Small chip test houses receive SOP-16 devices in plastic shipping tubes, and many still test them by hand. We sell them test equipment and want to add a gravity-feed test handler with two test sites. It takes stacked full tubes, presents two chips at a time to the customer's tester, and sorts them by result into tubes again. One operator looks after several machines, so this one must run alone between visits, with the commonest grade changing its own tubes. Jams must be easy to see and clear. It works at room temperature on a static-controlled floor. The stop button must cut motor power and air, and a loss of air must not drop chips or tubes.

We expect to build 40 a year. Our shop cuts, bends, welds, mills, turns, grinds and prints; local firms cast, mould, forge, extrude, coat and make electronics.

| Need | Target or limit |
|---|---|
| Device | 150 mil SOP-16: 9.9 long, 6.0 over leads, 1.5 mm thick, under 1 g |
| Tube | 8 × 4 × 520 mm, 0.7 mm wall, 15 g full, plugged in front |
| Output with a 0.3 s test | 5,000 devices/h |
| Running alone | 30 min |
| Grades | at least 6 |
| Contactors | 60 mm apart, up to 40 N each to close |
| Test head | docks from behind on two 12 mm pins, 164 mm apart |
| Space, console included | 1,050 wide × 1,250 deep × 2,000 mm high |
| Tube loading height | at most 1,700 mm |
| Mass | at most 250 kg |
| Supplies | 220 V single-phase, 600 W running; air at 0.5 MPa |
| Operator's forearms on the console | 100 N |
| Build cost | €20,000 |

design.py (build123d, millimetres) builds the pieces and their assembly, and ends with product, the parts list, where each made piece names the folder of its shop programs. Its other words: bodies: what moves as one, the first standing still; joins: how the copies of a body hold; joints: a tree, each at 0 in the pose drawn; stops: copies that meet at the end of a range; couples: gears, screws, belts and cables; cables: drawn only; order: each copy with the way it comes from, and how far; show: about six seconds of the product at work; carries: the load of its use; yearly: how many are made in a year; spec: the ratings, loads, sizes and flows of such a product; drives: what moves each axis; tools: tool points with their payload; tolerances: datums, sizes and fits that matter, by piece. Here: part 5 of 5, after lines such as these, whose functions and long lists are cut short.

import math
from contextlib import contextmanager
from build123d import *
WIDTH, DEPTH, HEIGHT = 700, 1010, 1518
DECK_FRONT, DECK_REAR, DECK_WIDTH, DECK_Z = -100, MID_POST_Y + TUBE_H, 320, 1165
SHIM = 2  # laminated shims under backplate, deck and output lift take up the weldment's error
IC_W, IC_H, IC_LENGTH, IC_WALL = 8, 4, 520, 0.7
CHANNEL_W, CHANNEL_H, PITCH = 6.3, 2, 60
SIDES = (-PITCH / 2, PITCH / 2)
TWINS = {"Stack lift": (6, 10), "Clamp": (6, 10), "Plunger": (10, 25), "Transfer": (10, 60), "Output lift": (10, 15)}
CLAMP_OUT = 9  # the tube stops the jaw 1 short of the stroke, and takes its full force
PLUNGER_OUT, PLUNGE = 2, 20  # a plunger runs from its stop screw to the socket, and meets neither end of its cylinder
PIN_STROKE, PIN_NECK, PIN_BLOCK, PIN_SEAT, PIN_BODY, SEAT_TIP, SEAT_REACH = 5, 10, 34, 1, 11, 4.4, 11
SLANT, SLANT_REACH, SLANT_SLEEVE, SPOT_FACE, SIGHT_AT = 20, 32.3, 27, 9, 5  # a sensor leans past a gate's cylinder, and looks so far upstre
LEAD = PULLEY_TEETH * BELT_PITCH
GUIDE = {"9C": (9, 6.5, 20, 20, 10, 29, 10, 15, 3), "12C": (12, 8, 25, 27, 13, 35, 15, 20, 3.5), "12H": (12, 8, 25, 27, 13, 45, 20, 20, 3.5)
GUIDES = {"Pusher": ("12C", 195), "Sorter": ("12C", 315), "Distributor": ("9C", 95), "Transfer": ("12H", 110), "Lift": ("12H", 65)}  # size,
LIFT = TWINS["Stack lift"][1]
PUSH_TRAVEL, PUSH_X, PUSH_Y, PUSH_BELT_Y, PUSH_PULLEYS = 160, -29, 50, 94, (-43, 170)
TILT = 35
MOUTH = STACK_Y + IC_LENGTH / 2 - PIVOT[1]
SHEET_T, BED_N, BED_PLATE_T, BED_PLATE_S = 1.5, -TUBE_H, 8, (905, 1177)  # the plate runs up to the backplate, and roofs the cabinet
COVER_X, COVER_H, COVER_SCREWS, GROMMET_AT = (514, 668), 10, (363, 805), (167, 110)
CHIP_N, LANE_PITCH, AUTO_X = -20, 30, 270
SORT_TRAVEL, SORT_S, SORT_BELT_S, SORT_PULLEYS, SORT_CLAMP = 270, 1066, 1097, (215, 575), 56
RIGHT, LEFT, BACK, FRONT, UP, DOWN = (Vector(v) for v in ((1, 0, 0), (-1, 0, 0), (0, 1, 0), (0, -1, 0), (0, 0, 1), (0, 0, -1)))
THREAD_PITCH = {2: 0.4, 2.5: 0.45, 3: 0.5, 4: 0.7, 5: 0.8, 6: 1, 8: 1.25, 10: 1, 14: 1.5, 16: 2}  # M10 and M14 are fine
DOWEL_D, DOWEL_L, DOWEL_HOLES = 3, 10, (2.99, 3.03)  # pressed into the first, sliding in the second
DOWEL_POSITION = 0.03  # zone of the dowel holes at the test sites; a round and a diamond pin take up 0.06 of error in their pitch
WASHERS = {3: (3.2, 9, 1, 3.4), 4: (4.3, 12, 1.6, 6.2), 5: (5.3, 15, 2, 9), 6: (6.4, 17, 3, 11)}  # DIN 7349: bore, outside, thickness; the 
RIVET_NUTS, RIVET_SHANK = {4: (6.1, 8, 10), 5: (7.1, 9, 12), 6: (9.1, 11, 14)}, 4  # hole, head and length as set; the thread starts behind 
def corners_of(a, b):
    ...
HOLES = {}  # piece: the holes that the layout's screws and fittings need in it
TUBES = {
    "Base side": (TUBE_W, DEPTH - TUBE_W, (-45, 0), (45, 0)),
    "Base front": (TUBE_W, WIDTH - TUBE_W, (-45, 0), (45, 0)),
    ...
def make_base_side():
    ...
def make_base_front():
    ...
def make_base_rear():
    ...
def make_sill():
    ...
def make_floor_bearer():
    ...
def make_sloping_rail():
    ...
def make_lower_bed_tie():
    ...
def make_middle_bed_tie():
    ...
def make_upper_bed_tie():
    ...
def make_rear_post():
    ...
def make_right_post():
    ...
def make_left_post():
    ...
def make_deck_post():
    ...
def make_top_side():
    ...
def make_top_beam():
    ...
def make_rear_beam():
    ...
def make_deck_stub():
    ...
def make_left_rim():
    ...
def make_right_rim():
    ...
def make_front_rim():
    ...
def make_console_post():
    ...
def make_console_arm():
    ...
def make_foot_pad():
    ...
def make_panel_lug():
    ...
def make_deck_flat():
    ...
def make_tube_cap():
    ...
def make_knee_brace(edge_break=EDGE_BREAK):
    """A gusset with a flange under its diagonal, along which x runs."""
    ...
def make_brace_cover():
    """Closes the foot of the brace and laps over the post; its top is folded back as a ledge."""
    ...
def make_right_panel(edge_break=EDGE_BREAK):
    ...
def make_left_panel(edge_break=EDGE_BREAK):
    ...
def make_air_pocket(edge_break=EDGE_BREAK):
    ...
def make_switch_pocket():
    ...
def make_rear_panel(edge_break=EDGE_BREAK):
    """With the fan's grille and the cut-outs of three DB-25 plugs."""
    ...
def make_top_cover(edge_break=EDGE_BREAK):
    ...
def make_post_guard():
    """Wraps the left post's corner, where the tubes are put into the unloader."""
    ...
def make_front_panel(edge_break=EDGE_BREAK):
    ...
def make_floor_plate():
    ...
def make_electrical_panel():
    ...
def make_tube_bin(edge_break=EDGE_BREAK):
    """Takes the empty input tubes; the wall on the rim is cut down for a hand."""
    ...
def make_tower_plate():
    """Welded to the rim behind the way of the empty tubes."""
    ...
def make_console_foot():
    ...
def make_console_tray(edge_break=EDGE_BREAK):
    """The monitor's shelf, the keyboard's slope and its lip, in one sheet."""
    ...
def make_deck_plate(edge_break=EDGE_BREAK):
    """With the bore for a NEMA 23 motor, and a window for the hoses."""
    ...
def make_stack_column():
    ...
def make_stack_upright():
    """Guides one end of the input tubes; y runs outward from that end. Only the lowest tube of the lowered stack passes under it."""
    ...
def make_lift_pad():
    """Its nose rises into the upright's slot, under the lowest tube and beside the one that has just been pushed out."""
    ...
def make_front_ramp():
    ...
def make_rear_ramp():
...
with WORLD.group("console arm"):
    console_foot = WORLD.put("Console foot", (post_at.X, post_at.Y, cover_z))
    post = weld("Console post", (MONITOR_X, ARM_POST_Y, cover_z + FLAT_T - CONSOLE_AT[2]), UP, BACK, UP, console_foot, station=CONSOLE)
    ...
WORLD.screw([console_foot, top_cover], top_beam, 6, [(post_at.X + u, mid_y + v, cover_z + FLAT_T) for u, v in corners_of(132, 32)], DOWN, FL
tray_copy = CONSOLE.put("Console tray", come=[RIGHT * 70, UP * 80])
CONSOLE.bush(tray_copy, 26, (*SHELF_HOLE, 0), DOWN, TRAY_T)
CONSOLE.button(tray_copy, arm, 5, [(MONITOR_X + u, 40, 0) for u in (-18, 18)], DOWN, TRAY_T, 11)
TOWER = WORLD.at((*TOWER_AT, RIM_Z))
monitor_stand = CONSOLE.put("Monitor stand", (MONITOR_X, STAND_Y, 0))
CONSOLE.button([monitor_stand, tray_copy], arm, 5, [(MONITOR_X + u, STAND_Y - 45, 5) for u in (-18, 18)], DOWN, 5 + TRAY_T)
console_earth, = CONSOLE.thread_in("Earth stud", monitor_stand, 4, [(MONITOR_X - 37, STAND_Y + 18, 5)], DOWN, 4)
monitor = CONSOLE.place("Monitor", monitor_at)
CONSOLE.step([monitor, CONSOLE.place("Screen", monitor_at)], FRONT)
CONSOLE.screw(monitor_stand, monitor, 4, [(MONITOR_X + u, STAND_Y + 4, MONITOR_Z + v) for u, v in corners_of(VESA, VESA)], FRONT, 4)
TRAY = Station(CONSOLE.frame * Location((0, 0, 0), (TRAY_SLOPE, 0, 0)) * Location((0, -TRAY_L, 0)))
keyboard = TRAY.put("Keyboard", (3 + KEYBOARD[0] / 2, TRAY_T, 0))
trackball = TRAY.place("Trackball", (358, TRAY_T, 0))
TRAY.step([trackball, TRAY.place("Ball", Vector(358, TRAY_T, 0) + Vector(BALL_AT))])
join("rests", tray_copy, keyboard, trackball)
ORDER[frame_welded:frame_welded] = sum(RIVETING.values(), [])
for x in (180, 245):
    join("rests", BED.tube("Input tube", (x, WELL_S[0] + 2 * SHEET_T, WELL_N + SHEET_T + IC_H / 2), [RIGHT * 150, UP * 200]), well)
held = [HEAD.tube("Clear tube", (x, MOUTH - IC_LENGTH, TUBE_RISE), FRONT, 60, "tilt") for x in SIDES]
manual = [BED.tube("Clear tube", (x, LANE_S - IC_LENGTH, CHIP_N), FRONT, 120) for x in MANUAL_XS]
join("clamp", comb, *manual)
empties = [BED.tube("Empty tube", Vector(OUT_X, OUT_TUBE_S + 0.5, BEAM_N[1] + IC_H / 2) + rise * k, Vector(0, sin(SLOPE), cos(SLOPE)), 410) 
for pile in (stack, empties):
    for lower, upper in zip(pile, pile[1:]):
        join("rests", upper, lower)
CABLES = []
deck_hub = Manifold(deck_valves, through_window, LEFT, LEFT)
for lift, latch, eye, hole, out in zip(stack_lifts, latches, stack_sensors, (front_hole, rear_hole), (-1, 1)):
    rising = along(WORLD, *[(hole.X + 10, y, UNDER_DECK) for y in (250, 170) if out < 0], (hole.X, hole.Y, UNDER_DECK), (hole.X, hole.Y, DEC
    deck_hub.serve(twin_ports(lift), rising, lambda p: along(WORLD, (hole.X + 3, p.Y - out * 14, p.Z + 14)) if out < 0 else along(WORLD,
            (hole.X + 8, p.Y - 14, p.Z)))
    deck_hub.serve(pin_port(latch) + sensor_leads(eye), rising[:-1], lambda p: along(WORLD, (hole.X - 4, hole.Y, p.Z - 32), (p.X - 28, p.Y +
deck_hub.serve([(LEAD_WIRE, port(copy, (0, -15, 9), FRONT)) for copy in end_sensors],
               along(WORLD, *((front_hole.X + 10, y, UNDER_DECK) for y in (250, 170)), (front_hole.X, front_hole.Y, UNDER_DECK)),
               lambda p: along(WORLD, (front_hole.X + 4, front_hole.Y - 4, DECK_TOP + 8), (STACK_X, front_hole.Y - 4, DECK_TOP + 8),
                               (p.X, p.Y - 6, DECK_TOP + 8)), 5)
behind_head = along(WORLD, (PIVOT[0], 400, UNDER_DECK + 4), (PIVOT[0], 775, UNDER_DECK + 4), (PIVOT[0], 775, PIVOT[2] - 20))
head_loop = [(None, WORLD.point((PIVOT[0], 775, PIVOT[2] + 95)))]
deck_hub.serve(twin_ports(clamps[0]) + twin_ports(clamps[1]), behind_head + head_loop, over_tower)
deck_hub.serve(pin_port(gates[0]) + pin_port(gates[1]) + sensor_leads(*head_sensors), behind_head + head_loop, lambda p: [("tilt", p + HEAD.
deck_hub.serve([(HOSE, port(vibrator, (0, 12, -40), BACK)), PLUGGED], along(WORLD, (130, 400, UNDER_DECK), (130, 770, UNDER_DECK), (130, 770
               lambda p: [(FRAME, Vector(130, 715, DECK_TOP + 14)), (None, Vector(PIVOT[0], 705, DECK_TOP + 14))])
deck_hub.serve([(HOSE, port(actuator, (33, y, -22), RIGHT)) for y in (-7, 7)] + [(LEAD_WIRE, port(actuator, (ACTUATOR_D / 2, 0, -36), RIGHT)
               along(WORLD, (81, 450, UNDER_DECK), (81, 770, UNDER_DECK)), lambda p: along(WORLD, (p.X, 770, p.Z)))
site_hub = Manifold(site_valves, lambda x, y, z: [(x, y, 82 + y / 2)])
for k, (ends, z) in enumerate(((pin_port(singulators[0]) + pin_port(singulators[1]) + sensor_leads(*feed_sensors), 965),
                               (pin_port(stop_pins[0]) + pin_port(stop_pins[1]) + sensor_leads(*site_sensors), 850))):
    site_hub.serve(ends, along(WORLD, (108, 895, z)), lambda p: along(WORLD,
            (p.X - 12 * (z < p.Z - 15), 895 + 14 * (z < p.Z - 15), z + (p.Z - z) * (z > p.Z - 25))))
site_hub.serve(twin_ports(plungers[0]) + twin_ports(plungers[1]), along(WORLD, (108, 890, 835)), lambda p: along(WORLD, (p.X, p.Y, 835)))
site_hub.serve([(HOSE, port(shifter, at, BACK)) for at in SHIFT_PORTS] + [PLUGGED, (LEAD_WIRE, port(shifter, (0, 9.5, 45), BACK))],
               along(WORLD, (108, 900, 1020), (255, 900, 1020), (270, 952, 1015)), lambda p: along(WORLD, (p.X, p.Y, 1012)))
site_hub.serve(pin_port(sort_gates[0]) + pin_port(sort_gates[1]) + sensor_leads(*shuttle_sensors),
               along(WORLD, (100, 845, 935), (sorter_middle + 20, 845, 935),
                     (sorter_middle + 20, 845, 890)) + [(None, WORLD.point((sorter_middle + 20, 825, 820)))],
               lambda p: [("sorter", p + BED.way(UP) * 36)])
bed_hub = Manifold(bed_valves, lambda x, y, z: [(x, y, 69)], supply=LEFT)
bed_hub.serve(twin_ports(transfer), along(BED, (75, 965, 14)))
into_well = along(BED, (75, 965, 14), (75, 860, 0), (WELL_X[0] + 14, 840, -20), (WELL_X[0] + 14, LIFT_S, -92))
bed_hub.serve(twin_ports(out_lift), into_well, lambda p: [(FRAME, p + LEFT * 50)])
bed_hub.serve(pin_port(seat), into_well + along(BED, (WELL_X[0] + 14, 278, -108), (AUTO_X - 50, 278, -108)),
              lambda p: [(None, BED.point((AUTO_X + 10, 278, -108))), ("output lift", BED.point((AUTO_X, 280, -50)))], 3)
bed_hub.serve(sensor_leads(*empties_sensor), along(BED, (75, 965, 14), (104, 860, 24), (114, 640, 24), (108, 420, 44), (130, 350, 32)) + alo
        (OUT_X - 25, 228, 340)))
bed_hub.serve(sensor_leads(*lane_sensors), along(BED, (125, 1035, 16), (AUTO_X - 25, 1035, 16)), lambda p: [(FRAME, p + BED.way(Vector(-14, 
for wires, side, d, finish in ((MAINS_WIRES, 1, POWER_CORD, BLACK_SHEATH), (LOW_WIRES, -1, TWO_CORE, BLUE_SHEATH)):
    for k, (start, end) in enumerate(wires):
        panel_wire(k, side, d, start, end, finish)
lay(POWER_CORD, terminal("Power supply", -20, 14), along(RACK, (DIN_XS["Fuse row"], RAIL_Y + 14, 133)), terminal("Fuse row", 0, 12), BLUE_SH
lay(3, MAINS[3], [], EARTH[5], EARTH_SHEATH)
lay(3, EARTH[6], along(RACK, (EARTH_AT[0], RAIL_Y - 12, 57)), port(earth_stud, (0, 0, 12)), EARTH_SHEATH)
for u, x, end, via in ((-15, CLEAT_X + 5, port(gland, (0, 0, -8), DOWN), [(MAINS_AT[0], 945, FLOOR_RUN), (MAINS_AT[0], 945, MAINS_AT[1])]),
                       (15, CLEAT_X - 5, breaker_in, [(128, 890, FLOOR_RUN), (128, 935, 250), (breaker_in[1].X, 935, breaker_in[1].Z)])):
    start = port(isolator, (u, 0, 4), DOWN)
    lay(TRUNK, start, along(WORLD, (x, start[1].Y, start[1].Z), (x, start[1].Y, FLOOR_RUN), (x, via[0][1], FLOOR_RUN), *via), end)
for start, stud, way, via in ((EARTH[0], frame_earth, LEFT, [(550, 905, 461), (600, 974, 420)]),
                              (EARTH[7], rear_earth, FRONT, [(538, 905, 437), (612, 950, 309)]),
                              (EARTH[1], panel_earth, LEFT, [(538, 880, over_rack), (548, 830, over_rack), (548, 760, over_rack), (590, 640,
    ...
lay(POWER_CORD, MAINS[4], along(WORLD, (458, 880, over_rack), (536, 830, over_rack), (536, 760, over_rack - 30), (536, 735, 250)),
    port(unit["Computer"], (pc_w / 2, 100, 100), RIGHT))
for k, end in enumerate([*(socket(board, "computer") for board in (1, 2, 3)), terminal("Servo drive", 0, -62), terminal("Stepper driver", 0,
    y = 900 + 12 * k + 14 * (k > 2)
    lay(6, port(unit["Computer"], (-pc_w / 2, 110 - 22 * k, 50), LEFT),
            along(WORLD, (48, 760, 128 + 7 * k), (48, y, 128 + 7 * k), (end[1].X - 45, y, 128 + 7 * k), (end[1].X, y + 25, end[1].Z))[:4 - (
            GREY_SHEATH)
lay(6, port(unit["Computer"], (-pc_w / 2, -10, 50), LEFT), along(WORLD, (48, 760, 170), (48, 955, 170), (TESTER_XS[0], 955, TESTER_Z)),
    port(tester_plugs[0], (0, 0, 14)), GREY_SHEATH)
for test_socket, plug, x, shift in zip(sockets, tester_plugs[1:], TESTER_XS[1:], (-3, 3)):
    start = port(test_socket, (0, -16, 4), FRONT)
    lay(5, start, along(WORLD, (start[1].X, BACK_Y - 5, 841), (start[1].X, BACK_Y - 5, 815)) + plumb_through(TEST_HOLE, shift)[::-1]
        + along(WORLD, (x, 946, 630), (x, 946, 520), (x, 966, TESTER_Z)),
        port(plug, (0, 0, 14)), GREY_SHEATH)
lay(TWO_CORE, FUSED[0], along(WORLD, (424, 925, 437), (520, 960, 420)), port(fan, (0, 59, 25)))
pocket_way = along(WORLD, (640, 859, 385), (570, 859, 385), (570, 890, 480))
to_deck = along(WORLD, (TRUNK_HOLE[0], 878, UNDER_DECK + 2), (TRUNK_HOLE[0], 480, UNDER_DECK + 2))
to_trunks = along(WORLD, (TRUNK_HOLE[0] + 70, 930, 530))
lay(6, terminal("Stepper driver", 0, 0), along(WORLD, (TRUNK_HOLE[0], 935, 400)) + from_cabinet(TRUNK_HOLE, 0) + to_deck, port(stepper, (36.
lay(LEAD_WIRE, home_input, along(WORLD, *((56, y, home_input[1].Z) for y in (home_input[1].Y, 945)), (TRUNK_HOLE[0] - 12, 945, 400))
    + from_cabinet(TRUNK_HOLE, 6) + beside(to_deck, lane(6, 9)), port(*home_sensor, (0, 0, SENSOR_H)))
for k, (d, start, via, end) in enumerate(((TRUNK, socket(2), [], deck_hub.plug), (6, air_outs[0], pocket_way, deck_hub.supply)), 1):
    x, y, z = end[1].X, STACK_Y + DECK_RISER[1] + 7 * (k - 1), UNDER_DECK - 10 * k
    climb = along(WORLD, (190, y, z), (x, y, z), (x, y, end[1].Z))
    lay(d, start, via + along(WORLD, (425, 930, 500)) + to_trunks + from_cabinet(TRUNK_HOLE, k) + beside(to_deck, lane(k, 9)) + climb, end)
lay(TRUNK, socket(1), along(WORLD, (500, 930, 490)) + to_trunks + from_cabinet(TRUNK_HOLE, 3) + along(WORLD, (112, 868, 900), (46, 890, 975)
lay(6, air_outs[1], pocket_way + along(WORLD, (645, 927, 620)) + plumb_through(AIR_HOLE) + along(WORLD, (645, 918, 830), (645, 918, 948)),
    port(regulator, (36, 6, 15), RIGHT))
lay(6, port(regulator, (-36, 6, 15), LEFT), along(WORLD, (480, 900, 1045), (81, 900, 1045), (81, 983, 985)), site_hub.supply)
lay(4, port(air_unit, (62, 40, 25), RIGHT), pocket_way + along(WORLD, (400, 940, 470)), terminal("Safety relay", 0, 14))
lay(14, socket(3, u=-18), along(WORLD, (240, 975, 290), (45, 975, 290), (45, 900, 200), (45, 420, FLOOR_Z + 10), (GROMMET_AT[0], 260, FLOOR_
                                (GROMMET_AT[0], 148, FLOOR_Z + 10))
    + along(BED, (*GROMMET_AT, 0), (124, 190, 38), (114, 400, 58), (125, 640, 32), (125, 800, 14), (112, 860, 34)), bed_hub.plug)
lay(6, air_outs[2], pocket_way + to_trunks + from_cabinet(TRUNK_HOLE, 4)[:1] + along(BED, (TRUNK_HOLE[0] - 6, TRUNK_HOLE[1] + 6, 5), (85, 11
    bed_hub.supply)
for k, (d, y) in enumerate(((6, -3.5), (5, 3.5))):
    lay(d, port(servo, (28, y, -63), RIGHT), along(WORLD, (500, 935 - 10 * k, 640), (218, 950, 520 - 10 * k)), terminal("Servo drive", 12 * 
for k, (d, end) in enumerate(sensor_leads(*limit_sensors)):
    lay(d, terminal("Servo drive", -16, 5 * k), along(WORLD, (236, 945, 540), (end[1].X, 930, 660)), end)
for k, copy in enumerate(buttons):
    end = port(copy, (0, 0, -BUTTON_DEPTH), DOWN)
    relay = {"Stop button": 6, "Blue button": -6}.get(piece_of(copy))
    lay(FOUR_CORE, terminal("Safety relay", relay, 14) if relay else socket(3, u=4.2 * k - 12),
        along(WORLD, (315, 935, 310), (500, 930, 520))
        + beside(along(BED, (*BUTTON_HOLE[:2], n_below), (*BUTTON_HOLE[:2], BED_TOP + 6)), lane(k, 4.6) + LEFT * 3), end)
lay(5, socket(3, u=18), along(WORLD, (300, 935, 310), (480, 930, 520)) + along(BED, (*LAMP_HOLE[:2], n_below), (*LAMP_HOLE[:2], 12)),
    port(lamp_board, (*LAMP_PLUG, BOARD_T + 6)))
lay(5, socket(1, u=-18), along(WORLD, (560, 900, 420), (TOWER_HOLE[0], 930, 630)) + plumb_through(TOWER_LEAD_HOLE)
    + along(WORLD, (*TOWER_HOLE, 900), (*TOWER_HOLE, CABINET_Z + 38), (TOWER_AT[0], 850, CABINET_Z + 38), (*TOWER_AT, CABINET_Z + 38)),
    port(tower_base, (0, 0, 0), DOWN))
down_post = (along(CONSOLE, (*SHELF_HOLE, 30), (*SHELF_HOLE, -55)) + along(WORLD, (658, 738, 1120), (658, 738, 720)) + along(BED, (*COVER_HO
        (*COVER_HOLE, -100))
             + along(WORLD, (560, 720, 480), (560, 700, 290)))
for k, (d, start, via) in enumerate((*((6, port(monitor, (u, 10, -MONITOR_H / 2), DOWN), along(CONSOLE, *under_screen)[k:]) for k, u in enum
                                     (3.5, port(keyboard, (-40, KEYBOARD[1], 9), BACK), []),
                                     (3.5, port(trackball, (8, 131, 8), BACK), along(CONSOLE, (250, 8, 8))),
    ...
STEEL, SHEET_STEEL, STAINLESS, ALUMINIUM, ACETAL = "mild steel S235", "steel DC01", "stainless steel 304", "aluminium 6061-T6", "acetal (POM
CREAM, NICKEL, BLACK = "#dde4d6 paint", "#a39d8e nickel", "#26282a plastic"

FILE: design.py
MADE = {
    (STEEL, CREAM): [*TUBES, "Foot pad", "Panel lug", "Deck flat", "Tube cap", "Knee brace", "Tower plate", "Console foot"],
    (SHEET_STEEL, CREAM): ["Brace cover", "Right panel", "Left panel", "Air pocket", "Switch pocket", "Rear panel", "Top cover", "Front panel"],
    (STEEL, "zinc steel"): ["Floor plate", "Electrical panel", "Lift bracket"],
    (STAINLESS, STAINLESS): ["Console tray", "Bed sheet", "Tube well", "Raised cover", "Button box", "Extractor", "Lane cover"],
    (STAINLESS, "#62645f stainless steel"): ["Tube bin", "Post guard"],
    ("stainless steel 303", "stainless steel 303"): ["Stub shaft", "Stop pin", "Seat pin"],
    (STEEL, NICKEL): ["Stack column", "Stack upright", "Front ramp", "Rear ramp", "Unloader bar", "Bar bracket", "Bracket foot", "Bar post", "Lower upright",
                      "Upper upright",
                      "Lower hanger", "Upper hanger", "Bed plate", "Stop bar", "Belt shield"],
    (ALUMINIUM, NICKEL): ["Head bed", "Head cover", "Tube nest", "Left cheek", "Right cheek", "Clamp tower", "Hose bridge", "Damper block", "Drive pillow block",
                          "Idle pillow block",
                          "Backplate", "Pusher blade", "Tube bridge"],
    (ALUMINIUM, "aluminium"): ["Deck plate", "End stand", "Lift pad", "Pusher base", "Belt clamp", "Clamp jaw", "Track lug", "Track stand", "Docking plate",
                               "Cylinder bracket", "Plunger head", "Plunger shelf",
                               "Plunger side", "Lane riser", "Transfer beam", "Lower finger", "Upper finger", "Lift bar", "Lift carriage",
                               "Beam carriage"],
    (ALUMINIUM, "#77776e nickel"): ["Entry inner rail", "Entry outer rail", "Exit inner rail", "Exit outer rail", "Track base", "Singulator block",
                                    "Inlet block",
                                       "Distributor slide", "Shuttle carriage", "Shuttle block", "Lane block"],
    (ACETAL, "#3a3a3c plastic"): ["Plunger nose", "Singulator pad"],
    (ACETAL, BLACK): ["Beam ledge", "Tube saddle", "Belt guard"],
    ("stainless spring steel 301", "stainless steel"): ["Comb spring"],
    ("FR4", "green plastic"): ["Interface board"],
    ("FR4", "#7a4038 plastic"): ["Lamp board"],
}


def male(d, start, end, pitch=None):
    return {"male": True, "d": d, "pitch": pitch or THREAD_PITCH[d], "from": [0, 0, start], "to": [0, 0, end]}


def female(d, start, end, pitch):
    return {**male(d, start, end, pitch), "male": False}


def bought(name, grams, finish="aluminium", material="aluminium", *threads, **more):
    return {"bought": name, "grams": grams, "finish": finish, "material": material, "threads": list(threads), **more}


def block_threads(size):
    top, (along_rail, across, depth) = GUIDE[size][4], GUIDE[size][6:]
    return [{**female(3, 0, 0, THREAD_PITCH[3]), "from": [*at, top], "to": [*at, top - depth]} for at in corners_of(along_rail, across)]


def belt_name(pulleys):
    return f"timing belt HTD {2 * (pulleys[1] - pulleys[0]) + LEAD}-3M-6"


CLINCH_STEEL = "hardened stainless steel 410"
IC_TUBE = "IC shipping tube for SOP 150 mil, 520 long"
PIN_CYLINDER = "single-acting air pin cylinder 6 x 5, pull type (out by a 3 N spring, in by air), M10x1 body"
SHIFTER = f"dual-stroke air cylinder 16 x {SHIFT_STAGE}+{SHIFT_STAGE} with reed switches, and a regulator fitting with check valve on its rod port"
ACTUATOR = "double-vane rotary air actuator size 30, 3.7 N m at 0.5 MPa, with reed switches and pilot check valve"
STEPPER, SERVO = "stepper motor NEMA 23, 0.6 N m, 2 A", "AC servo motor 100 W 200 V, 0.32 N m, with 17-bit encoder"
TOWER_LIGHT, FOOT = "signal tower 24 V 3 W, three tiers, on pole and base", "levelling foot M16 x 70 with rubber cushion"
IDLER = "idler pulley 3M 20 teeth with ball bearings on M5 stud"
MONITOR, TRACKBALL = "LCD monitor 15 inch 220 V 20 W, double insulated (class II), VESA 75", "USB trackball"

BOUGHT = {
    **{piece: {"bought": piece} for piece in SCREWS},
    **{piece: {"bought": f"ISO4017 M8x{length}"} for piece, length in STOP_BOLTS.items()},
    "Stop nut": {"bought": "ISO4032 M8"}, "Foot nut": {"bought": "ISO4032 M16"},
    "Lock nut": {"bought": "ISO4032 M4"}, "Rod nut": {"bought": "ISO4032 M5"}, "Motor nut": {"bought": "ISO4032 M4"},
    **{f"Washer M{d}": bought(f"thick washer DIN 7349 M{d}", round(0.0062 * (outside**2 - bore**2) * thick, 1), "zinc steel", "steel")
       for d, (bore, outside, thick, _) in WASHERS.items()},
    "Shim": bought("laminated shim 6.4 x 20 x 2, peeled or stacked to suit", 4.4, "stainless steel", "steel"),
    "Gap seal": bought("self-adhesive EPDM foam strip 10 x 4", 4, "black rubber", "foam"),
    "Diamond pin": bought(f"diamond locating pin {DOWEL_D} m6 x {DOWEL_L}, hardened and ground", 0.5, "steel", "steel"),
    **{f"Rivet nut M{d}": bought(f"countersunk blind rivet nut M{d}", d - 2.5, "zinc steel", "steel", female(d, -RIVET_SHANK, -length, THREAD_PITCH[d]))
       for d, (_, _, length) in RIVET_NUTS.items()},
    "Cable cleat": bought("cord grip for two 8 mm cables", 5, "grey plastic", "PA6"),
    "Bearing outer ring": {"bought": "BEARING 6801"}, "Bearing inner ring": {"bought": "BEARING 6801"}, "Mains gland": {"bought": "GLAND M16"},
    "Dowel": {"bought": f"ISO2338 {DOWEL_D}x{DOWEL_L}"}, "Lamp": {"bought": "LED 5", "finish": "#ff3020 plastic"},
    **{f"{kind} {part}": bought(f"twin-rod air cylinder {bore} x {stroke} with reed switches" + " and pilot check valve" * (kind == "Clamp"),
                                round(share * (2 * bore**2 + bore * stroke / 5)))
       for kind, (bore, stroke) in TWINS.items() for part, share in (("cylinder", 0.55), ("rods", 0.2))},
    "Pin cylinder": bought(PIN_CYLINDER, 11, NICKEL, "brass", male(10, -PIN_NECK, 0)), "Pin rod": bought(PIN_CYLINDER, 2, "steel", "steel", male(3, 0.5, 7)),
    "Distributor cylinder": bought(SHIFTER, 130, "stainless steel", "steel", male(10, 0, -8)),
    "Distributor rod": bought(SHIFTER, 25, "steel", "steel", male(5, -SHIFT_REACH - 2, -SHIFT_REACH - 16)),
    "Tilt actuator": bought(ACTUATOR, 190), "Tilt rotor": bought(ACTUATOR, 40, "steel", "steel"),
    "Vibrator": bought("pneumatic ball vibrator size 8", 130, "#cfcfbf paint"),
    "Damper": bought("hydraulic shock absorber M14x1.5", 90, "chrome", "steel", male(14, 0, -DAMPER_THREAD)),
    **{f"{kind} {part}": bought(f"miniature linear guide MGN{size}, {length} long", round(grams), "steel", "steel", *threads)
       for kind, (size, length) in GUIDES.items()
       for part, grams, threads in (("rail", length * GUIDE[size][0] ** 2 / 220, []), ("block", GUIDE[size][3] * GUIDE[size][5] / 28, block_threads(size)))},
    "Buffer": bought("urethane stop 10 x 12 with M4 stud", 3, BLACK, "steel", male(4, 0, -6)),
    "Pusher motor": bought(STEPPER, 400, BLACK, "steel"), "Pusher rotor": bought(STEPPER, 60, "steel", "steel"),
    "Sorter motor": bought(SERVO, 420, BLACK), "Sorter rotor": bought(SERVO, 60, "steel", "steel"),
    "Drive pulley": bought("timing pulley 3M 20 teeth, bore 8", 9),
    "Idler stud": bought(IDLER, 9, "steel", "steel", male(5, 0, -7)), "Idler wheel": bought(IDLER, 6),
    "Pusher belt": bought(belt_name(PUSH_PULLEYS), 8, "black rubber", "rubber"), "Sorter belt": bought(belt_name(SORT_PULLEYS), 12, "black rubber", "rubber"),
    "Sensor": bought("photoelectric sensor M4, 24 V 15 mA", 3, BLACK, "steel", male(4, 0, -4)),
    "Sleeve sensor": bought("photoelectric sensor M4 with 3 mm sleeve, 24 V 15 mA", 4, BLACK, "steel", male(4, 0, -4)),
    "Slant sensor": bought("photoelectric sensor M4 with short 3 mm sleeve, 24 V 15 mA", 4, BLACK, "steel", male(4, 0, -4)),
    "Long sensor": bought("photoelectric sensor M4 with long 3 mm sleeve, 24 V 15 mA", 4, BLACK, "steel", male(4, 0, -4)),
    "Block sensor": bought("photoelectric sensor, block type, 24 V 20 mA", 25),
    "Test socket": bought("test contactor SOP-16 150 mil, with guide pins and hard stops", 15, "#d9a520 plastic", "PEI"),
    "Valve manifold": bought("solenoid valve manifold 24 V 4 W, 10 valves with flow controls and 20 sensor inputs", 850, "#8d9190 plastic"),
    "Air unit": bought("air filter-regulator G1/4 with pressure switch and 24 V dump valve", 750, BLACK),
    "Regulator": bought("air regulator G1/8 with gauge", 180, "#3a3d42 paint"),
    "Spacer": bought("hexagon spacer M4 x 55, male-female", 20, NICKEL, "brass", male(4, 0, -6)),
    "Board spacer": bought("spacer sleeve 3.2 x 6 x 8", 0.2, "white plastic", "PA6"),
    "Lamp spacer": bought("spacer sleeve 3.2 x 6 x 4", 0.1, "white plastic", "PA6"),
    "Earth stud": bought("earth stud M4 with toothed lock washer and ring terminal", 4, "brass", "brass", male(4, 0, -4)),
    "Standoff": bought("self-clinching standoff M4 x 10, hardened, for stainless sheet", 2, "stainless steel", CLINCH_STEEL, female(4, -1, COVER_H, 0.7)),
    "Sheet earth stud": bought("self-clinching earth stud M4, hardened, for stainless sheet, with toothed lock washer and ring terminal", 4, "stainless steel",
                               CLINCH_STEEL),
    "Cover screw": bought("low-head hexagon socket panel screw M4 x 14, head 20", 7, "chrome", "steel", male(4, 0, -14)),
    **{piece: bought(f"rubber grommet for a {d} hole in {groove} sheet", round(d / 20, 1), "black rubber", "rubber") for piece, (d, groove) in BUSHES.items()},
    "Grommet": bought("cable grommet for a 44 hole", 50, "black rubber", "rubber"),
    "Stop button": bought("emergency stop button 22 mm, two NC contacts, 24 V", 60, "#f0202a plastic", "PA6", male(22, 0, -12, 1)),
    **{f"{colour} button": bought("lit push button 22 mm, 24 V", 25, f"{shade} plastic", "PA6", male(22, 0, -12, 1))
       for colour, shade in (("Green", "#1f8a4c"), ("Red", "#b03028"), ("Blue", "#23408e"))},
    "Button nut": bought("ring nut M22x1", 3, BLACK, "PA6", female(22, 0, NUTS[22][1], 1)),
    "Gland nut": bought("lock nut M16x1.5", 2, "grey plastic", "PA6", female(16, 0, 5, 1.5)),
    "Levelling foot": bought(FOOT, 520, "zinc steel", "steel", male(16, 38, 88)), "Foot cushion": bought(FOOT, 35, "black rubber", "rubber"),
    "Tower base": bought(TOWER_LIGHT, 90, BLACK, "ABS"), "Tower pole": bought(TOWER_LIGHT, 80),
    "Tower body": bought(TOWER_LIGHT, 260, "#d5dad8 plastic", "ABS"),
    **{f"{colour} lens": bought(TOWER_LIGHT, 35, f"{shade} plastic", "PC")
       for colour, shade in (("Green", "#10b890"), ("Amber", "#d8561c"), ("Red", "#c8243c"))},
    "Monitor": bought(MONITOR, 2100, "#2c2f31 plastic", "ABS"), "Screen": bought(MONITOR, 400, "#141615 plastic", "LCD module"),
    "Monitor stand": bought("monitor stand, VESA 75", 700, "#8a8b86 paint"),
    "Keyboard": bought("compact USB keyboard", 450, "#2f3437 plastic", "ABS"),
    "Trackball": bought(TRACKBALL, 130, "#8f9ca3 plastic", "ABS"), "Ball": bought(TRACKBALL, 35, "#6e1424 plastic", "ABS"),
    "DIN rail": bought("DIN rail 35 x 7.5, 480 long", 160, "zinc steel", "steel"),
    "Long duct": bought("slotted wire duct 30 x 40 with divider, 500 long", 110, "grey plastic", "PVC"),
    "Short duct": bought("slotted wire duct 30 x 40, 130 long", 30, "#3a3d3c plastic", "PVC"),
    "Breaker": bought("circuit breaker (fuse) two poles 230 V 10 A", 240, "white plastic", "PA6"),
    "Contactor": bought("contactor 230 V 9 A, coil 24 V", 480, "grey plastic", "PA6"),
    "Safety relay": bought("safety relay 24 V 6 A, two channels", 210, "#e8c020 plastic", "PA6"),
    "Power supply": bought("power supply 230 V to 24 V 10 A 240 W", 1000),
    "Terminal row": bought("mains terminal blocks 230 V 2.5 mm2, three bridged sets of L, N and PE, with end partitions", 100, "grey plastic", "PA6"),
    "Earth row": bought("earth terminal blocks 2.5 mm2, 12 ways", 150, "#8fb020 plastic", "PA6"),
    "Fuse row": bought("fuse terminal blocks 24 V with 0 V terminals: fuses 4 A, 3 x 1 A and 0.5 A", 110, "#2848a0 plastic", "PA6"),
    "Servo drive": bought("servo drive 230 V 100 W, 2.7 A peak", 900, "#d8d8d0 plastic", "ABS"),
    "Stepper driver": bought("stepper driver 24 V 4.2 A", 280, BLACK),
    "Line filter": bought("mains filter 250 V 10 A", 300, "zinc steel", "steel"),
    "Computer": bought("industrial PC 230 V 250 W with motion and I/O cards", 9000, "#c9c6b8 paint", "steel"),
    "Isolator": bought("mains isolator switch two poles 230 V 16 A", 160, "#39455a plastic", "PA6"),
    "Fan": bought("fan 120 mm 24 V 4 W", 170, BLACK, "PBT"),
    "Tester plug": bought("D-sub socket DB-25", 18, "zinc steel", "steel"),
    "Input tube": bought(IC_TUBE, 14, "#66788a plastic", "PVC", prop=True),
    "Tube plug": bought("end plug for an IC shipping tube", 0.2, "#30343a rubber", "rubber", prop=True),
    "Empty tube": bought(IC_TUBE, 8, "#a9bfd2 plastic", "PVC", prop=True),
    "Clear tube": bought(IC_TUBE, 10, "#c4ccd0 plastic", "PVC", prop=True),
}


def tapped_in(piece):
    return [{"male": False, "d": d, "pitch": THREAD_PITCH[d], "from": numbers(at), "to": numbers(at + way * (depth + 1.5 * THREAD_PITCH[d]))}
            for kind, d, at, way, depth in HOLES.get(piece, {}).values() if kind == "tapped"]


def dowel_positions(piece):
    """Face A is the one that the first pair of dowel holes stands in, and these are B and C."""
    holes = [(d, at, way) for kind, d, at, way, _ in HOLES[piece].values() if kind == "reamed"]
    bores = [numbers(at + way * DOWEL_L / 4) for _, at, way in holes]
    return {"general": "ISO 2768-mK", "datums": [numbers(holes[0][1] + RIGHT * DOWEL_D), *bores[:2]],
            "features": [{"at": at, "d": d, "size": "H7", "position": DOWEL_POSITION} for (d, _, _), at in zip(holes, bores)]}


def copies(piece, shape):
    return [place * shape for place in PLACES[piece]]


if __name__ == "__main__":
    assembly = Compound(children=[
        *copies("Base side", make_base_side()),  # Base side
        *copies("Base front", make_base_front()),  # Base front
        *copies("Base rear", make_base_rear()),  # Base rear
        *copies("Sill", make_sill()),  # Sill
        *copies("Floor bearer", make_floor_bearer()),  # Floor bearer
        *copies("Foot pad", make_foot_pad()),  # Foot pad
        *copies("Rear post", make_rear_post()),  # Rear post
        *copies("Sloping rail", make_sloping_rail()),  # Sloping rail
        *copies("Lower bed tie", make_lower_bed_tie()),  # Lower bed tie
        *copies("Middle bed tie", make_middle_bed_tie()),  # Middle bed tie
        *copies("Upper bed tie", make_upper_bed_tie()),  # Upper bed tie
        *copies("Rear beam", make_rear_beam()),  # Rear beam
        *copies("Left post", make_left_post()),  # Left post
        *copies("Right post", make_right_post()),  # Right post
        *copies("Top side", make_top_side()),  # Top side
        *copies("Top beam", make_top_beam()),  # Top beam
        *copies("Deck post", make_deck_post()),  # Deck post
        *copies("Deck stub", make_deck_stub()),  # Deck stub
        *copies("Left rim", make_left_rim()),  # Left rim
        *copies("Front rim", make_front_rim()),  # Front rim
        *copies("Right rim", make_right_rim()),  # Right rim
        *copies("Tube cap", make_tube_cap()),  # Tube cap
        *copies("Deck flat", make_deck_flat()),  # Deck flat
        *copies("Knee brace", make_knee_brace()),  # Knee brace
        *copies("Panel lug", make_panel_lug()),  # Panel lug
        *copies("Tower plate", make_tower_plate()),  # Tower plate
        *copies("Earth stud", earth_stud_shape(2, 4)),  # Earth stud

        *copies("Sheet earth stud", earth_stud_shape(2.07, SHEET_T)),  # Sheet earth stud
        *copies("Levelling foot", make_levelling_foot()),  # Levelling foot
        *copies("Foot cushion", make_foot_cushion()),  # Foot cushion
        *copies("Foot nut", nut(16)),  # Foot nut
        *copies("Grommet 26 x 4", open_grommet(26, 4)),  # Grommet 26 x 4
        *copies("Spacer", make_spacer()),  # Spacer
        *copies("Brace cover", make_brace_cover()),  # Brace cover
        *copies("Post guard", make_post_guard()),  # Post guard
        *copies("Rivet nut M4", rivet_nut(4)),  # Rivet nut M4
        *copies("Floor plate", make_floor_plate()),  # Floor plate
        *copies("Computer", lugged_box("Computer")),  # Computer
        *copies("Cable cleat", make_cable_cleat()),  # Cable cleat
        *copies("Electrical panel", make_electrical_panel()),  # Electrical panel
        *copies("DIN rail", make_din_rail()),  # DIN rail
        *copies("Terminal row", din_unit("Terminal row")),  # Terminal row
        *copies("Earth row", din_unit("Earth row")),  # Earth row
        *copies("Fuse row", din_unit("Fuse row")),  # Fuse row
        *copies("Power supply", din_unit("Power supply")),  # Power supply
        *copies("Safety relay", din_unit("Safety relay")),  # Safety relay
        *copies("Contactor", din_unit("Contactor")),  # Contactor
        *copies("Breaker", din_unit("Breaker")),  # Breaker
        *copies("Long duct", wire_duct("Long duct", 500, divided=True)),  # Long duct
        *copies("Servo drive", lugged_box("Servo drive")),  # Servo drive
        *copies("Stepper driver", lugged_box("Stepper driver")),  # Stepper driver
        *copies("Line filter", lugged_box("Line filter")),  # Line filter
        *copies("Board spacer", ring(3.2, 6, STANDOFF)),  # Board spacer
        *copies("Interface board", make_interface_board()),  # Interface board
        *copies("Rivet nut M5", rivet_nut(5)),  # Rivet nut M5
        *copies("Tube well", make_tube_well()),  # Tube well
        *copies("Bed sheet", make_bed_sheet()),  # Bed sheet
        *copies("Standoff", make_standoff()),  # Standoff
        *copies("Grommet", make_grommet()),  # Grommet
        *copies("Grommet 26 x 2", open_grommet(26, 2)),  # Grommet 26 x 2
        *copies("Raised cover", make_raised_cover()),  # Raised cover
        *copies("Cover screw", make_cover_screw()),  # Cover screw
        *copies("Lift bracket", make_lift_bracket()),  # Lift bracket
        *copies("Output lift cylinder", twin_body("Output lift")),  # Output lift cylinder
        *copies("Output lift rods", twin_rods("Output lift")),  # Output lift rods
        *copies("Lift bar", make_lift_bar()),  # Lift bar
        *copies("Lift rail", guide_rail("Lift")),  # Lift rail
        *copies("Lift block", guide_block("Lift")),  # Lift block
        *copies("Lift carriage", make_lift_carriage()),  # Lift carriage
        *copies("Tube saddle", make_tube_saddle()),  # Tube saddle
        *copies("Bed plate", make_bed_plate()),  # Bed plate
        *copies("Grommet 36 x 8", open_grommet(36, 8)),  # Grommet 36 x 8
        *copies("Grommet 15 x 8", open_grommet(15, 8)),  # Grommet 15 x 8
        *copies("Grommet 26 x 8", open_grommet(26, 8)),  # Grommet 26 x 8
        *copies("Bar post", make_bar_post()),  # Bar post
        *copies("Sorter rail", guide_rail("Sorter")),  # Sorter rail
        *copies("Sorter block", guide_block("Sorter")),  # Sorter block
        *copies("Buffer", make_buffer()),  # Buffer
        *copies("Sorter motor", motor_body("Sorter")),  # Sorter motor
        *copies("Sorter rotor", motor_rotor("Sorter")),  # Sorter rotor
        *copies("Drive pulley", make_drive_pulley()),  # Drive pulley
        *copies("Motor nut", nut(4)),  # Motor nut
        *copies("Washer M3", washer(3)),  # Washer M3
        *copies("Washer M4", washer(4)),  # Washer M4
        *copies("Washer M5", washer(5)),  # Washer M5
        *copies("Washer M6", washer(6)),  # Washer M6
        *copies("Shim", ring(6.4, 20, SHIM)),  # Shim
        *copies("Idler stud", make_idler_stud()),  # Idler stud
        *copies("Idler wheel", make_idler_wheel()),  # Idler wheel
        *copies("Belt clamp", make_belt_clamp()),  # Belt clamp
        *copies("Sorter belt", belt(SORT_PULLEYS)),  # Sorter belt
        *copies("Sensor", sensor(0)),  # Sensor
        *copies("Shuttle carriage", make_shuttle_carriage()),  # Shuttle carriage
        *copies("Shuttle block", make_shuttle_block()),  # Shuttle block
        *copies("Dowel", make_dowel()),  # Dowel
        *copies("Diamond pin", make_diamond_pin()),  # Diamond pin
        *copies("Pin cylinder", make_pin_cylinder()),  # Pin cylinder
        *copies("Pin rod", make_pin_rod()),  # Pin rod
        *copies("Stop pin", make_stop_pin()),  # Stop pin
        *copies("Sleeve sensor", sensor(PIN_BLOCK - CHANNEL_H - 0.3)),  # Sleeve sensor
        *copies("Slant sensor", sensor(SLANT_SLEEVE)),  # Slant sensor
        *copies("Long sensor", sensor(LONG_SLEEVE)),  # Long sensor
        *copies("Belt guard", make_belt_guard()),  # Belt guard
        *copies("Lane riser", make_lane_riser()),  # Lane riser
        *copies("Lane block", make_lane_block()),  # Lane block
        *copies("Lane cover", make_lane_cover()),  # Lane cover
        *copies("Tube nest", make_tube_nest()),  # Tube nest
        *copies("Tube bridge", make_tube_bridge()),  # Tube bridge
        *copies("Comb spring", make_comb_spring()),  # Comb spring
        *copies("Lamp spacer", ring(3.2, 6, 4)),  # Lamp spacer
        *copies("Lamp board", make_lamp_board()),  # Lamp board
        *copies("Lamp", make_lamp()),  # Lamp
        *copies("Transfer cylinder", twin_body("Transfer")),  # Transfer cylinder
        *copies("Transfer rods", twin_rods("Transfer")),  # Transfer rods
        *copies("Transfer rail", guide_rail("Transfer")),  # Transfer rail
        *copies("Transfer block", guide_block("Transfer")),  # Transfer block
        *copies("Beam carriage", make_beam_carriage()),  # Beam carriage
        *copies("Valve manifold", make_valve_manifold()),  # Valve manifold
        *copies("Button box", make_button_box()),  # Button box
        *copies("Stop button", push_button(38, 24)),  # Stop button
        *copies("Green button", push_button(21, 10)),  # Green button
        *copies("Red button", push_button(21, 10)),  # Red button
        *copies("Blue button", push_button(21, 10)),  # Blue button
        *copies("Button nut", nut(22)),  # Button nut
        *copies("Unloader bar", make_unloader_bar()),  # Unloader bar
        *copies("Lower hanger", make_lower_hanger()),  # Lower hanger
        *copies("Lower upright", make_lower_upright()),  # Lower upright
        *copies("Beam ledge", make_beam_ledge()),  # Beam ledge
        *copies("Upper hanger", make_upper_hanger()),  # Upper hanger
        *copies("Upper upright", make_upper_upright()),  # Upper upright
        *copies("Bar bracket", make_bar_bracket()),  # Bar bracket
        *copies("Bracket foot", make_bracket_foot()),  # Bracket foot
        *copies("Transfer beam", make_transfer_beam()),  # Transfer beam
        *copies("Lower finger", make_lower_finger()),  # Lower finger
        *copies("Upper finger", make_upper_finger()),  # Upper finger
        *copies("Seat pin", make_seat_pin()),  # Seat pin
        *copies("Backplate", make_backplate()),  # Backplate
        *copies("Gap seal", make_gap_seal()),  # Gap seal
        *copies("Track base", make_track_base()),  # Track base
        *copies("Inlet block", make_inlet_block()),  # Inlet block
        *copies("Singulator block", make_singulator_block()),  # Singulator block
        *copies("Singulator pad", make_singulator_pad()),  # Singulator pad
        *copies("Distributor rail", guide_rail("Distributor")),  # Distributor rail
        *copies("Distributor block", guide_block("Distributor")),  # Distributor block
        *copies("Distributor slide", make_distributor_slide()),  # Distributor slide
        *copies("Cylinder bracket", make_cylinder_bracket()),  # Cylinder bracket
        *copies("Distributor cylinder", make_distributor_cylinder()),  # Distributor cylinder
        *copies("Distributor rod", make_distributor_rod()),  # Distributor rod
        *copies("Rod nut", nut(5)),  # Rod nut
        *copies("Lock nut", nut(4)),  # Lock nut
        *copies("Track lug", make_track_lug()),  # Track lug
        *copies("Plunger shelf", make_plunger_shelf()),  # Plunger shelf
        *copies("Plunger cylinder", twin_body("Plunger")),  # Plunger cylinder
        *copies("Plunger rods", twin_rods("Plunger")),  # Plunger rods
        *copies("Plunger head", make_plunger_head()),  # Plunger head
        *copies("Plunger nose", make_plunger_nose()),  # Plunger nose
        *copies("Extractor", make_extractor()),  # Extractor
        *copies("Plunger side", make_plunger_side()),  # Plunger side
        *copies("Stop bar", make_stop_bar()),  # Stop bar
        *copies("Docking plate", make_docking_plate()),  # Docking plate
        *copies("Test socket", make_test_socket()),  # Test socket
        *copies("Rivet nut M6", rivet_nut(6)),  # Rivet nut M6
        *copies("Exit inner rail", make_exit_inner_rail()),  # Exit inner rail
        *copies("Exit outer rail", make_exit_outer_rail()),  # Exit outer rail
        *copies("Deck plate", make_deck_plate()),  # Deck plate
        *copies("Grommet 30 x 10", open_grommet(30, 10)),  # Grommet 30 x 10
        *copies("Pusher rail", guide_rail("Pusher")),  # Pusher rail
        *copies("Pusher block", guide_block("Pusher")),  # Pusher block
        *copies("Pusher motor", motor_body("Pusher")),  # Pusher motor
        *copies("Pusher rotor", motor_rotor("Pusher")),  # Pusher rotor
        *copies("Pusher belt", belt(PUSH_PULLEYS)),  # Pusher belt
        *copies("Pusher base", make_pusher_base()),  # Pusher base
        *copies("Pusher blade", make_pusher_blade()),  # Pusher blade
        *copies("Front ramp", make_front_ramp()),  # Front ramp
        *copies("Rear ramp", make_rear_ramp()),  # Rear ramp
        *copies("Belt shield", make_belt_shield()),  # Belt shield
        *copies("Stack column", make_stack_column()),  # Stack column
        *copies("Stack lift cylinder", twin_body("Stack lift")),  # Stack lift cylinder
        *copies("Stack lift rods", twin_rods("Stack lift")),  # Stack lift rods
        *copies("Lift pad", make_lift_pad()),  # Lift pad
        *copies("Stack upright", make_stack_upright()),  # Stack upright
        *copies("End stand", make_end_stand()),  # End stand
        *copies("Block sensor", make_block_sensor()),  # Block sensor
        *copies("Stop bolt", screw_shape("ISO4017", 8, STOP_BOLTS["Stop bolt"])),  # Stop bolt
        *copies("Level stop bolt", screw_shape("ISO4017", 8, STOP_BOLTS["Level stop bolt"])),  # Level stop bolt
        *copies("Damper bolt", screw_shape("ISO4017", 8, STOP_BOLTS["Damper bolt"])),  # Damper bolt
        *copies("Stop nut", nut(8)),  # Stop nut
        *copies("Track stand", make_track_stand()),  # Track stand
        *copies("Entry inner rail", make_entry_inner_rail()),  # Entry inner rail
        *copies("Entry outer rail", make_entry_outer_rail()),  # Entry outer rail
        *copies("Head bed", make_head_bed()),  # Head bed
        *copies("Vibrator", make_vibrator()),  # Vibrator
        *copies("Head cover", make_head_cover()),  # Head cover
        *copies("Clamp tower", make_clamp_tower()),  # Clamp tower
        *copies("Clamp cylinder", twin_body("Clamp")),  # Clamp cylinder
        *copies("Clamp rods", twin_rods("Clamp")),  # Clamp rods
        *copies("Clamp jaw", make_clamp_jaw()),  # Clamp jaw
        *copies("Hose bridge", make_hose_bridge()),  # Hose bridge
        *copies("Left cheek", make_left_cheek()),  # Left cheek
        *copies("Stub shaft", make_stub_shaft()),  # Stub shaft
        *copies("Drive pillow block", make_drive_pillow_block()),  # Drive pillow block
        *copies("Bearing outer ring", make_bearing_outer_ring()),  # Bearing outer ring
        *copies("Bearing inner ring", ring(12, 14.9, 5)),  # Bearing inner ring
        *copies("Tilt actuator", make_tilt_actuator()),  # Tilt actuator
        *copies("Tilt rotor", make_tilt_rotor()),  # Tilt rotor
        *copies("Right cheek", make_right_cheek()),  # Right cheek
        *copies("Idle pillow block", make_idle_pillow_block()),  # Idle pillow block
        *copies("Damper block", make_damper_block()),  # Damper block
        *copies("Damper", make_damper()),  # Damper
        *copies("Short duct", wire_duct("Short duct", 130)),  # Short duct
        *copies("Front panel", make_front_panel()),  # Front panel
        *copies("Regulator", make_regulator()),  # Regulator
        *copies("Left panel", make_left_panel()),  # Left panel
        *copies("Right panel", make_right_panel()),  # Right panel
        *copies("Air pocket", make_air_pocket()),  # Air pocket
        *copies("Switch pocket", make_switch_pocket()),  # Switch pocket
        *copies("Air unit", make_air_unit()),  # Air unit
        *copies("Grommet 15 x 2", open_grommet(15, 2)),  # Grommet 15 x 2
        *copies("Isolator", make_isolator()),  # Isolator
        *copies("Rear panel", make_rear_panel()),  # Rear panel
        *copies("Fan", make_fan()),  # Fan
        *copies("Tester plug", make_tester_plug()),  # Tester plug
        *copies("Mains gland", make_mains_gland()),  # Mains gland
        *copies("Gland nut", make_gland_nut()),  # Gland nut
        *copies("Top cover", make_top_cover()),  # Top cover
        *copies("Tube bin", make_tube_bin()),  # Tube bin
        *copies("Console foot", make_console_foot()),  # Console foot
        *copies("Console post", make_console_post()),  # Console post
        *copies("Console arm", make_console_arm()),  # Console arm
        *copies("Console tray", make_console_tray()),  # Console tray
        *copies("Grommet 26 x 3", open_grommet(26, 3)),  # Grommet 26 x 3
        *copies("Tower base", make_tower_base()),  # Tower base
        *copies("Tower pole", ring(14, 18, TOWER_BODY - 12)),  # Tower pole
        *copies("Tower body", make_tower_body()),  # Tower body
        *copies("Green lens", ring(TOWER_D - 8, TOWER_D, TIER_H)),  # Green lens
        *copies("Amber lens", ring(TOWER_D - 8, TOWER_D, TIER_H)),  # Amber lens
        *copies("Red lens", ring(TOWER_D - 8, TOWER_D, TIER_H)),  # Red lens
        *copies("Monitor stand", make_monitor_stand()),  # Monitor stand
        *copies("Monitor", make_monitor()),  # Monitor
        *copies("Screen", make_screen()),  # Screen
        *copies("Keyboard", make_keyboard()),  # Keyboard
        *copies("Trackball", make_trackball()),  # Trackball
        *copies("Ball", make_ball()),  # Ball
        *copies("Input tube", make_ic_tube()),  # Input tube
        *copies("Clear tube", make_ic_tube()),  # Clear tube
        *copies("Empty tube", make_ic_tube()),  # Empty tube
        *copies("Tube plug", make_tube_plug()),  # Tube plug
        *copies("ISO10642 M3x10", screw_shape("ISO10642", 3, 10)),  # ISO10642 M3x10
        *copies("ISO10642 M4x20", screw_shape("ISO10642", 4, 20)),  # ISO10642 M4x20
        *copies("ISO10642 M5x20", screw_shape("ISO10642", 5, 20)),  # ISO10642 M5x20
        *copies("ISO4017 M4x20", screw_shape("ISO4017", 4, 20)),  # ISO4017 M4x20
        *copies("ISO4017 M4x35", screw_shape("ISO4017", 4, 35)),  # ISO4017 M4x35
        *copies("ISO4026 M3x4", screw_shape("ISO4026", 3, 4)),  # ISO4026 M3x4
        *copies("ISO4026 M5x10", screw_shape("ISO4026", 5, 10)),  # ISO4026 M5x10
        *copies("ISO4762 M3x6", screw_shape("ISO4762", 3, 6)),  # ISO4762 M3x6
        *copies("ISO4762 M3x8", screw_shape("ISO4762", 3, 8)),  # ISO4762 M3x8
        *copies("ISO4762 M3x10", screw_shape("ISO4762", 3, 10)),  # ISO4762 M3x10
        *copies("ISO4762 M3x12", screw_shape("ISO4762", 3, 12)),  # ISO4762 M3x12
        *copies("ISO4762 M3x14", screw_shape("ISO4762", 3, 14)),  # ISO4762 M3x14
        *copies("ISO4762 M3x16", screw_shape("ISO4762", 3, 16)),  # ISO4762 M3x16
        *copies("ISO4762 M3x20", screw_shape("ISO4762", 3, 20)),  # ISO4762 M3x20
        *copies("ISO4762 M3x25", screw_shape("ISO4762", 3, 25)),  # ISO4762 M3x25
        *copies("ISO4762 M3x30", screw_shape("ISO4762", 3, 30)),  # ISO4762 M3x30
        *copies("ISO4762 M4x10", screw_shape("ISO4762", 4, 10)),  # ISO4762 M4x10
        *copies("ISO4762 M4x12", screw_shape("ISO4762", 4, 12)),  # ISO4762 M4x12
        *copies("ISO4762 M4x14", screw_shape("ISO4762", 4, 14)),  # ISO4762 M4x14
        *copies("ISO4762 M4x16", screw_shape("ISO4762", 4, 16)),  # ISO4762 M4x16
        *copies("ISO4762 M4x20", screw_shape("ISO4762", 4, 20)),  # ISO4762 M4x20
        *copies("ISO4762 M4x25", screw_shape("ISO4762", 4, 25)),  # ISO4762 M4x25
        *copies("ISO4762 M4x35", screw_shape("ISO4762", 4, 35)),  # ISO4762 M4x35
        *copies("ISO4762 M4x40", screw_shape("ISO4762", 4, 40)),  # ISO4762 M4x40
        *copies("ISO4762 M5x16", screw_shape("ISO4762", 5, 16)),  # ISO4762 M5x16
        *copies("ISO4762 M5x20", screw_shape("ISO4762", 5, 20)),  # ISO4762 M5x20
        *copies("ISO4762 M5x25", screw_shape("ISO4762", 5, 25)),  # ISO4762 M5x25
        *copies("ISO4762 M6x16", screw_shape("ISO4762", 6, 16)),  # ISO4762 M6x16
        *copies("ISO4762 M6x20", screw_shape("ISO4762", 6, 20)),  # ISO4762 M6x20
        *copies("ISO4762 M6x30", screw_shape("ISO4762", 6, 30)),  # ISO4762 M6x30
        *copies("ISO7380 M3x8", screw_shape("ISO7380", 3, 8)),  # ISO7380 M3x8
        *copies("ISO7380 M3x10", screw_shape("ISO7380", 3, 10)),  # ISO7380 M3x10
        *copies("ISO7380 M3x12", screw_shape("ISO7380", 3, 12)),  # ISO7380 M3x12
        *copies("ISO7380 M3x20", screw_shape("ISO7380", 3, 20)),  # ISO7380 M3x20
        *copies("ISO7380 M4x6", screw_shape("ISO7380", 4, 6)),  # ISO7380 M4x6
        *copies("ISO7380 M4x8", screw_shape("ISO7380", 4, 8)),  # ISO7380 M4x8
        *copies("ISO7380 M4x10", screw_shape("ISO7380", 4, 10)),  # ISO7380 M4x10
        *copies("ISO7380 M4x25", screw_shape("ISO7380", 4, 25)),  # ISO7380 M4x25
        *copies("ISO7380 M5x10", screw_shape("ISO7380", 5, 10)),  # ISO7380 M5x10
        *copies("ISO7380 M5x14", screw_shape("ISO7380", 5, 14)),  # ISO7380 M5x14
        *copies("ISO7380 M5x20", screw_shape("ISO7380", 5, 20)),  # ISO7380 M5x20
    ])

PIECES = {piece: {"folder": piece.lower().replace(" ", "_"), "material": material, "finish": finish} for (material, finish), pieces in MADE.items()
          for piece in pieces}
PIECES["Comb spring"]["flexible"] = True
PIECES.update({piece: {**entry, "threads": entry["threads"] + tapped_in(piece)} if "threads" in entry else entry for piece, entry in BOUGHT.items()})

BODIES = {body: [copy for copy, owner in BODY_OF.items() if owner == body] for body in dict.fromkeys(BODY_OF.values())}
for joint in JOINTS:
    if joint["name"] == "output lift":
        joint["after"] = {"tube seat": -PIN_STROKE}


def both(name, value):
    return {name.format(k): value for k in (("front", "rear") if name.startswith("{}") else (1, 2))}


# An output tube is changed so: fingers back, seat pin back, lift down, fingers out (the full tube goes off, the empty one comes), lift up, seat pin out
SHOW = [
    {"move": {**both("{} stack latch", -PIN_STROKE), "distributor": PITCH / 2, "output transfer": -TWINS["Transfer"][1]}, "seconds": 0.4},
    {"move": {**both("{} stack lift", -LIFT), **both("singulator {}", -PIN_STROKE), **both("plunger {}", PLUNGE), "tube seat": -PIN_STROKE}, "seconds": 0.3},
    {"move": {"pusher": PUSH_STEP, **both("singulator {}", 0), **both("plunger {}", 0), "output lift": -TWINS["Output lift"][1]}, "seconds": 0.3},
    {"move": {**both("{} stack lift", 0), "distributor": 0, **both("stop pin {}", -PIN_STROKE), "output transfer": 0}, "seconds": 0.4},
    {"move": {**both("{} stack latch", 0), **both("stop pin {}", 0), "output lift": 0, "pusher": PUSH_TRAVEL, "sorter": SORT_TRAVEL}, "seconds": 0.8},
    {"move": {"pusher": 0, **both("sorter gate {}", -PIN_STROKE), "tube seat": 0, **both("head gate {}", PIN_STROKE)}, "seconds": 0.8},
    {"move": {"tilt": TILT, "sorter": 0, **both("sorter gate {}", 0), "distributor": PITCH / 2}, "seconds": 1.1},
    {"move": {**both("clamp {}", -CLAMP_OUT), **both("plunger {}", PLUNGE), "distributor": -PITCH / 2}, "seconds": 0.4},
    {"move": {**both("clamp {}", 0), **both("plunger {}", 0), "distributor": 0, "sorter": PITCH}, "seconds": 0.4},
    {"move": {"tilt": 0, "sorter": 0}, "seconds": 1.1},
    {"move": both("head gate {}", 0), "light": True, "seconds": 0.3},
]

product = {
    "name": "Dual-site gravity-feed IC test handler",
    "yearly": 40,
    "pieces": PIECES,
    "bodies": BODIES,
    "joins": JOINS,
    "joints": JOINTS,
    "stops": STOPS,
    "couples": COUPLES,
    "drives": DRIVES,
    "tools": [*({"on": nose, "at": numbers(SITES.point((x, -CHANNEL_H / 2, 0))), "payload_kg": 0.001} for nose, x in zip(noses, SIDES)),
              {"on": shuttle, "at": numbers(SHUTTLE.point((SIDES[1], 9, CHIP_N))), "payload_kg": 0.002},
              {"on": head_bed, "at": numbers(HEAD.point((0, MOUTH - IC_LENGTH / 2, 0))), "payload_kg": 0.05}],
    "carries": [{"on": [tray_copy], "newtons": 100}],  # an operator's forearms
    "cables": CABLES,  # air hoses are among them
    "tolerances": {**{piece: dowel_positions(piece) for piece in ("Backplate", "Docking plate", "Track base", "Singulator block")},
                   "together": [["Entry inner rail", "Entry outer rail"]]},  # the halves of an entry track stay a matched pair
    "order": ORDER,
    "show": SHOW,
    "spec": {"size": [None, DEPTH - DECK_FRONT, None], "grams": 220000, "volts": 220, "watts": 600},
}
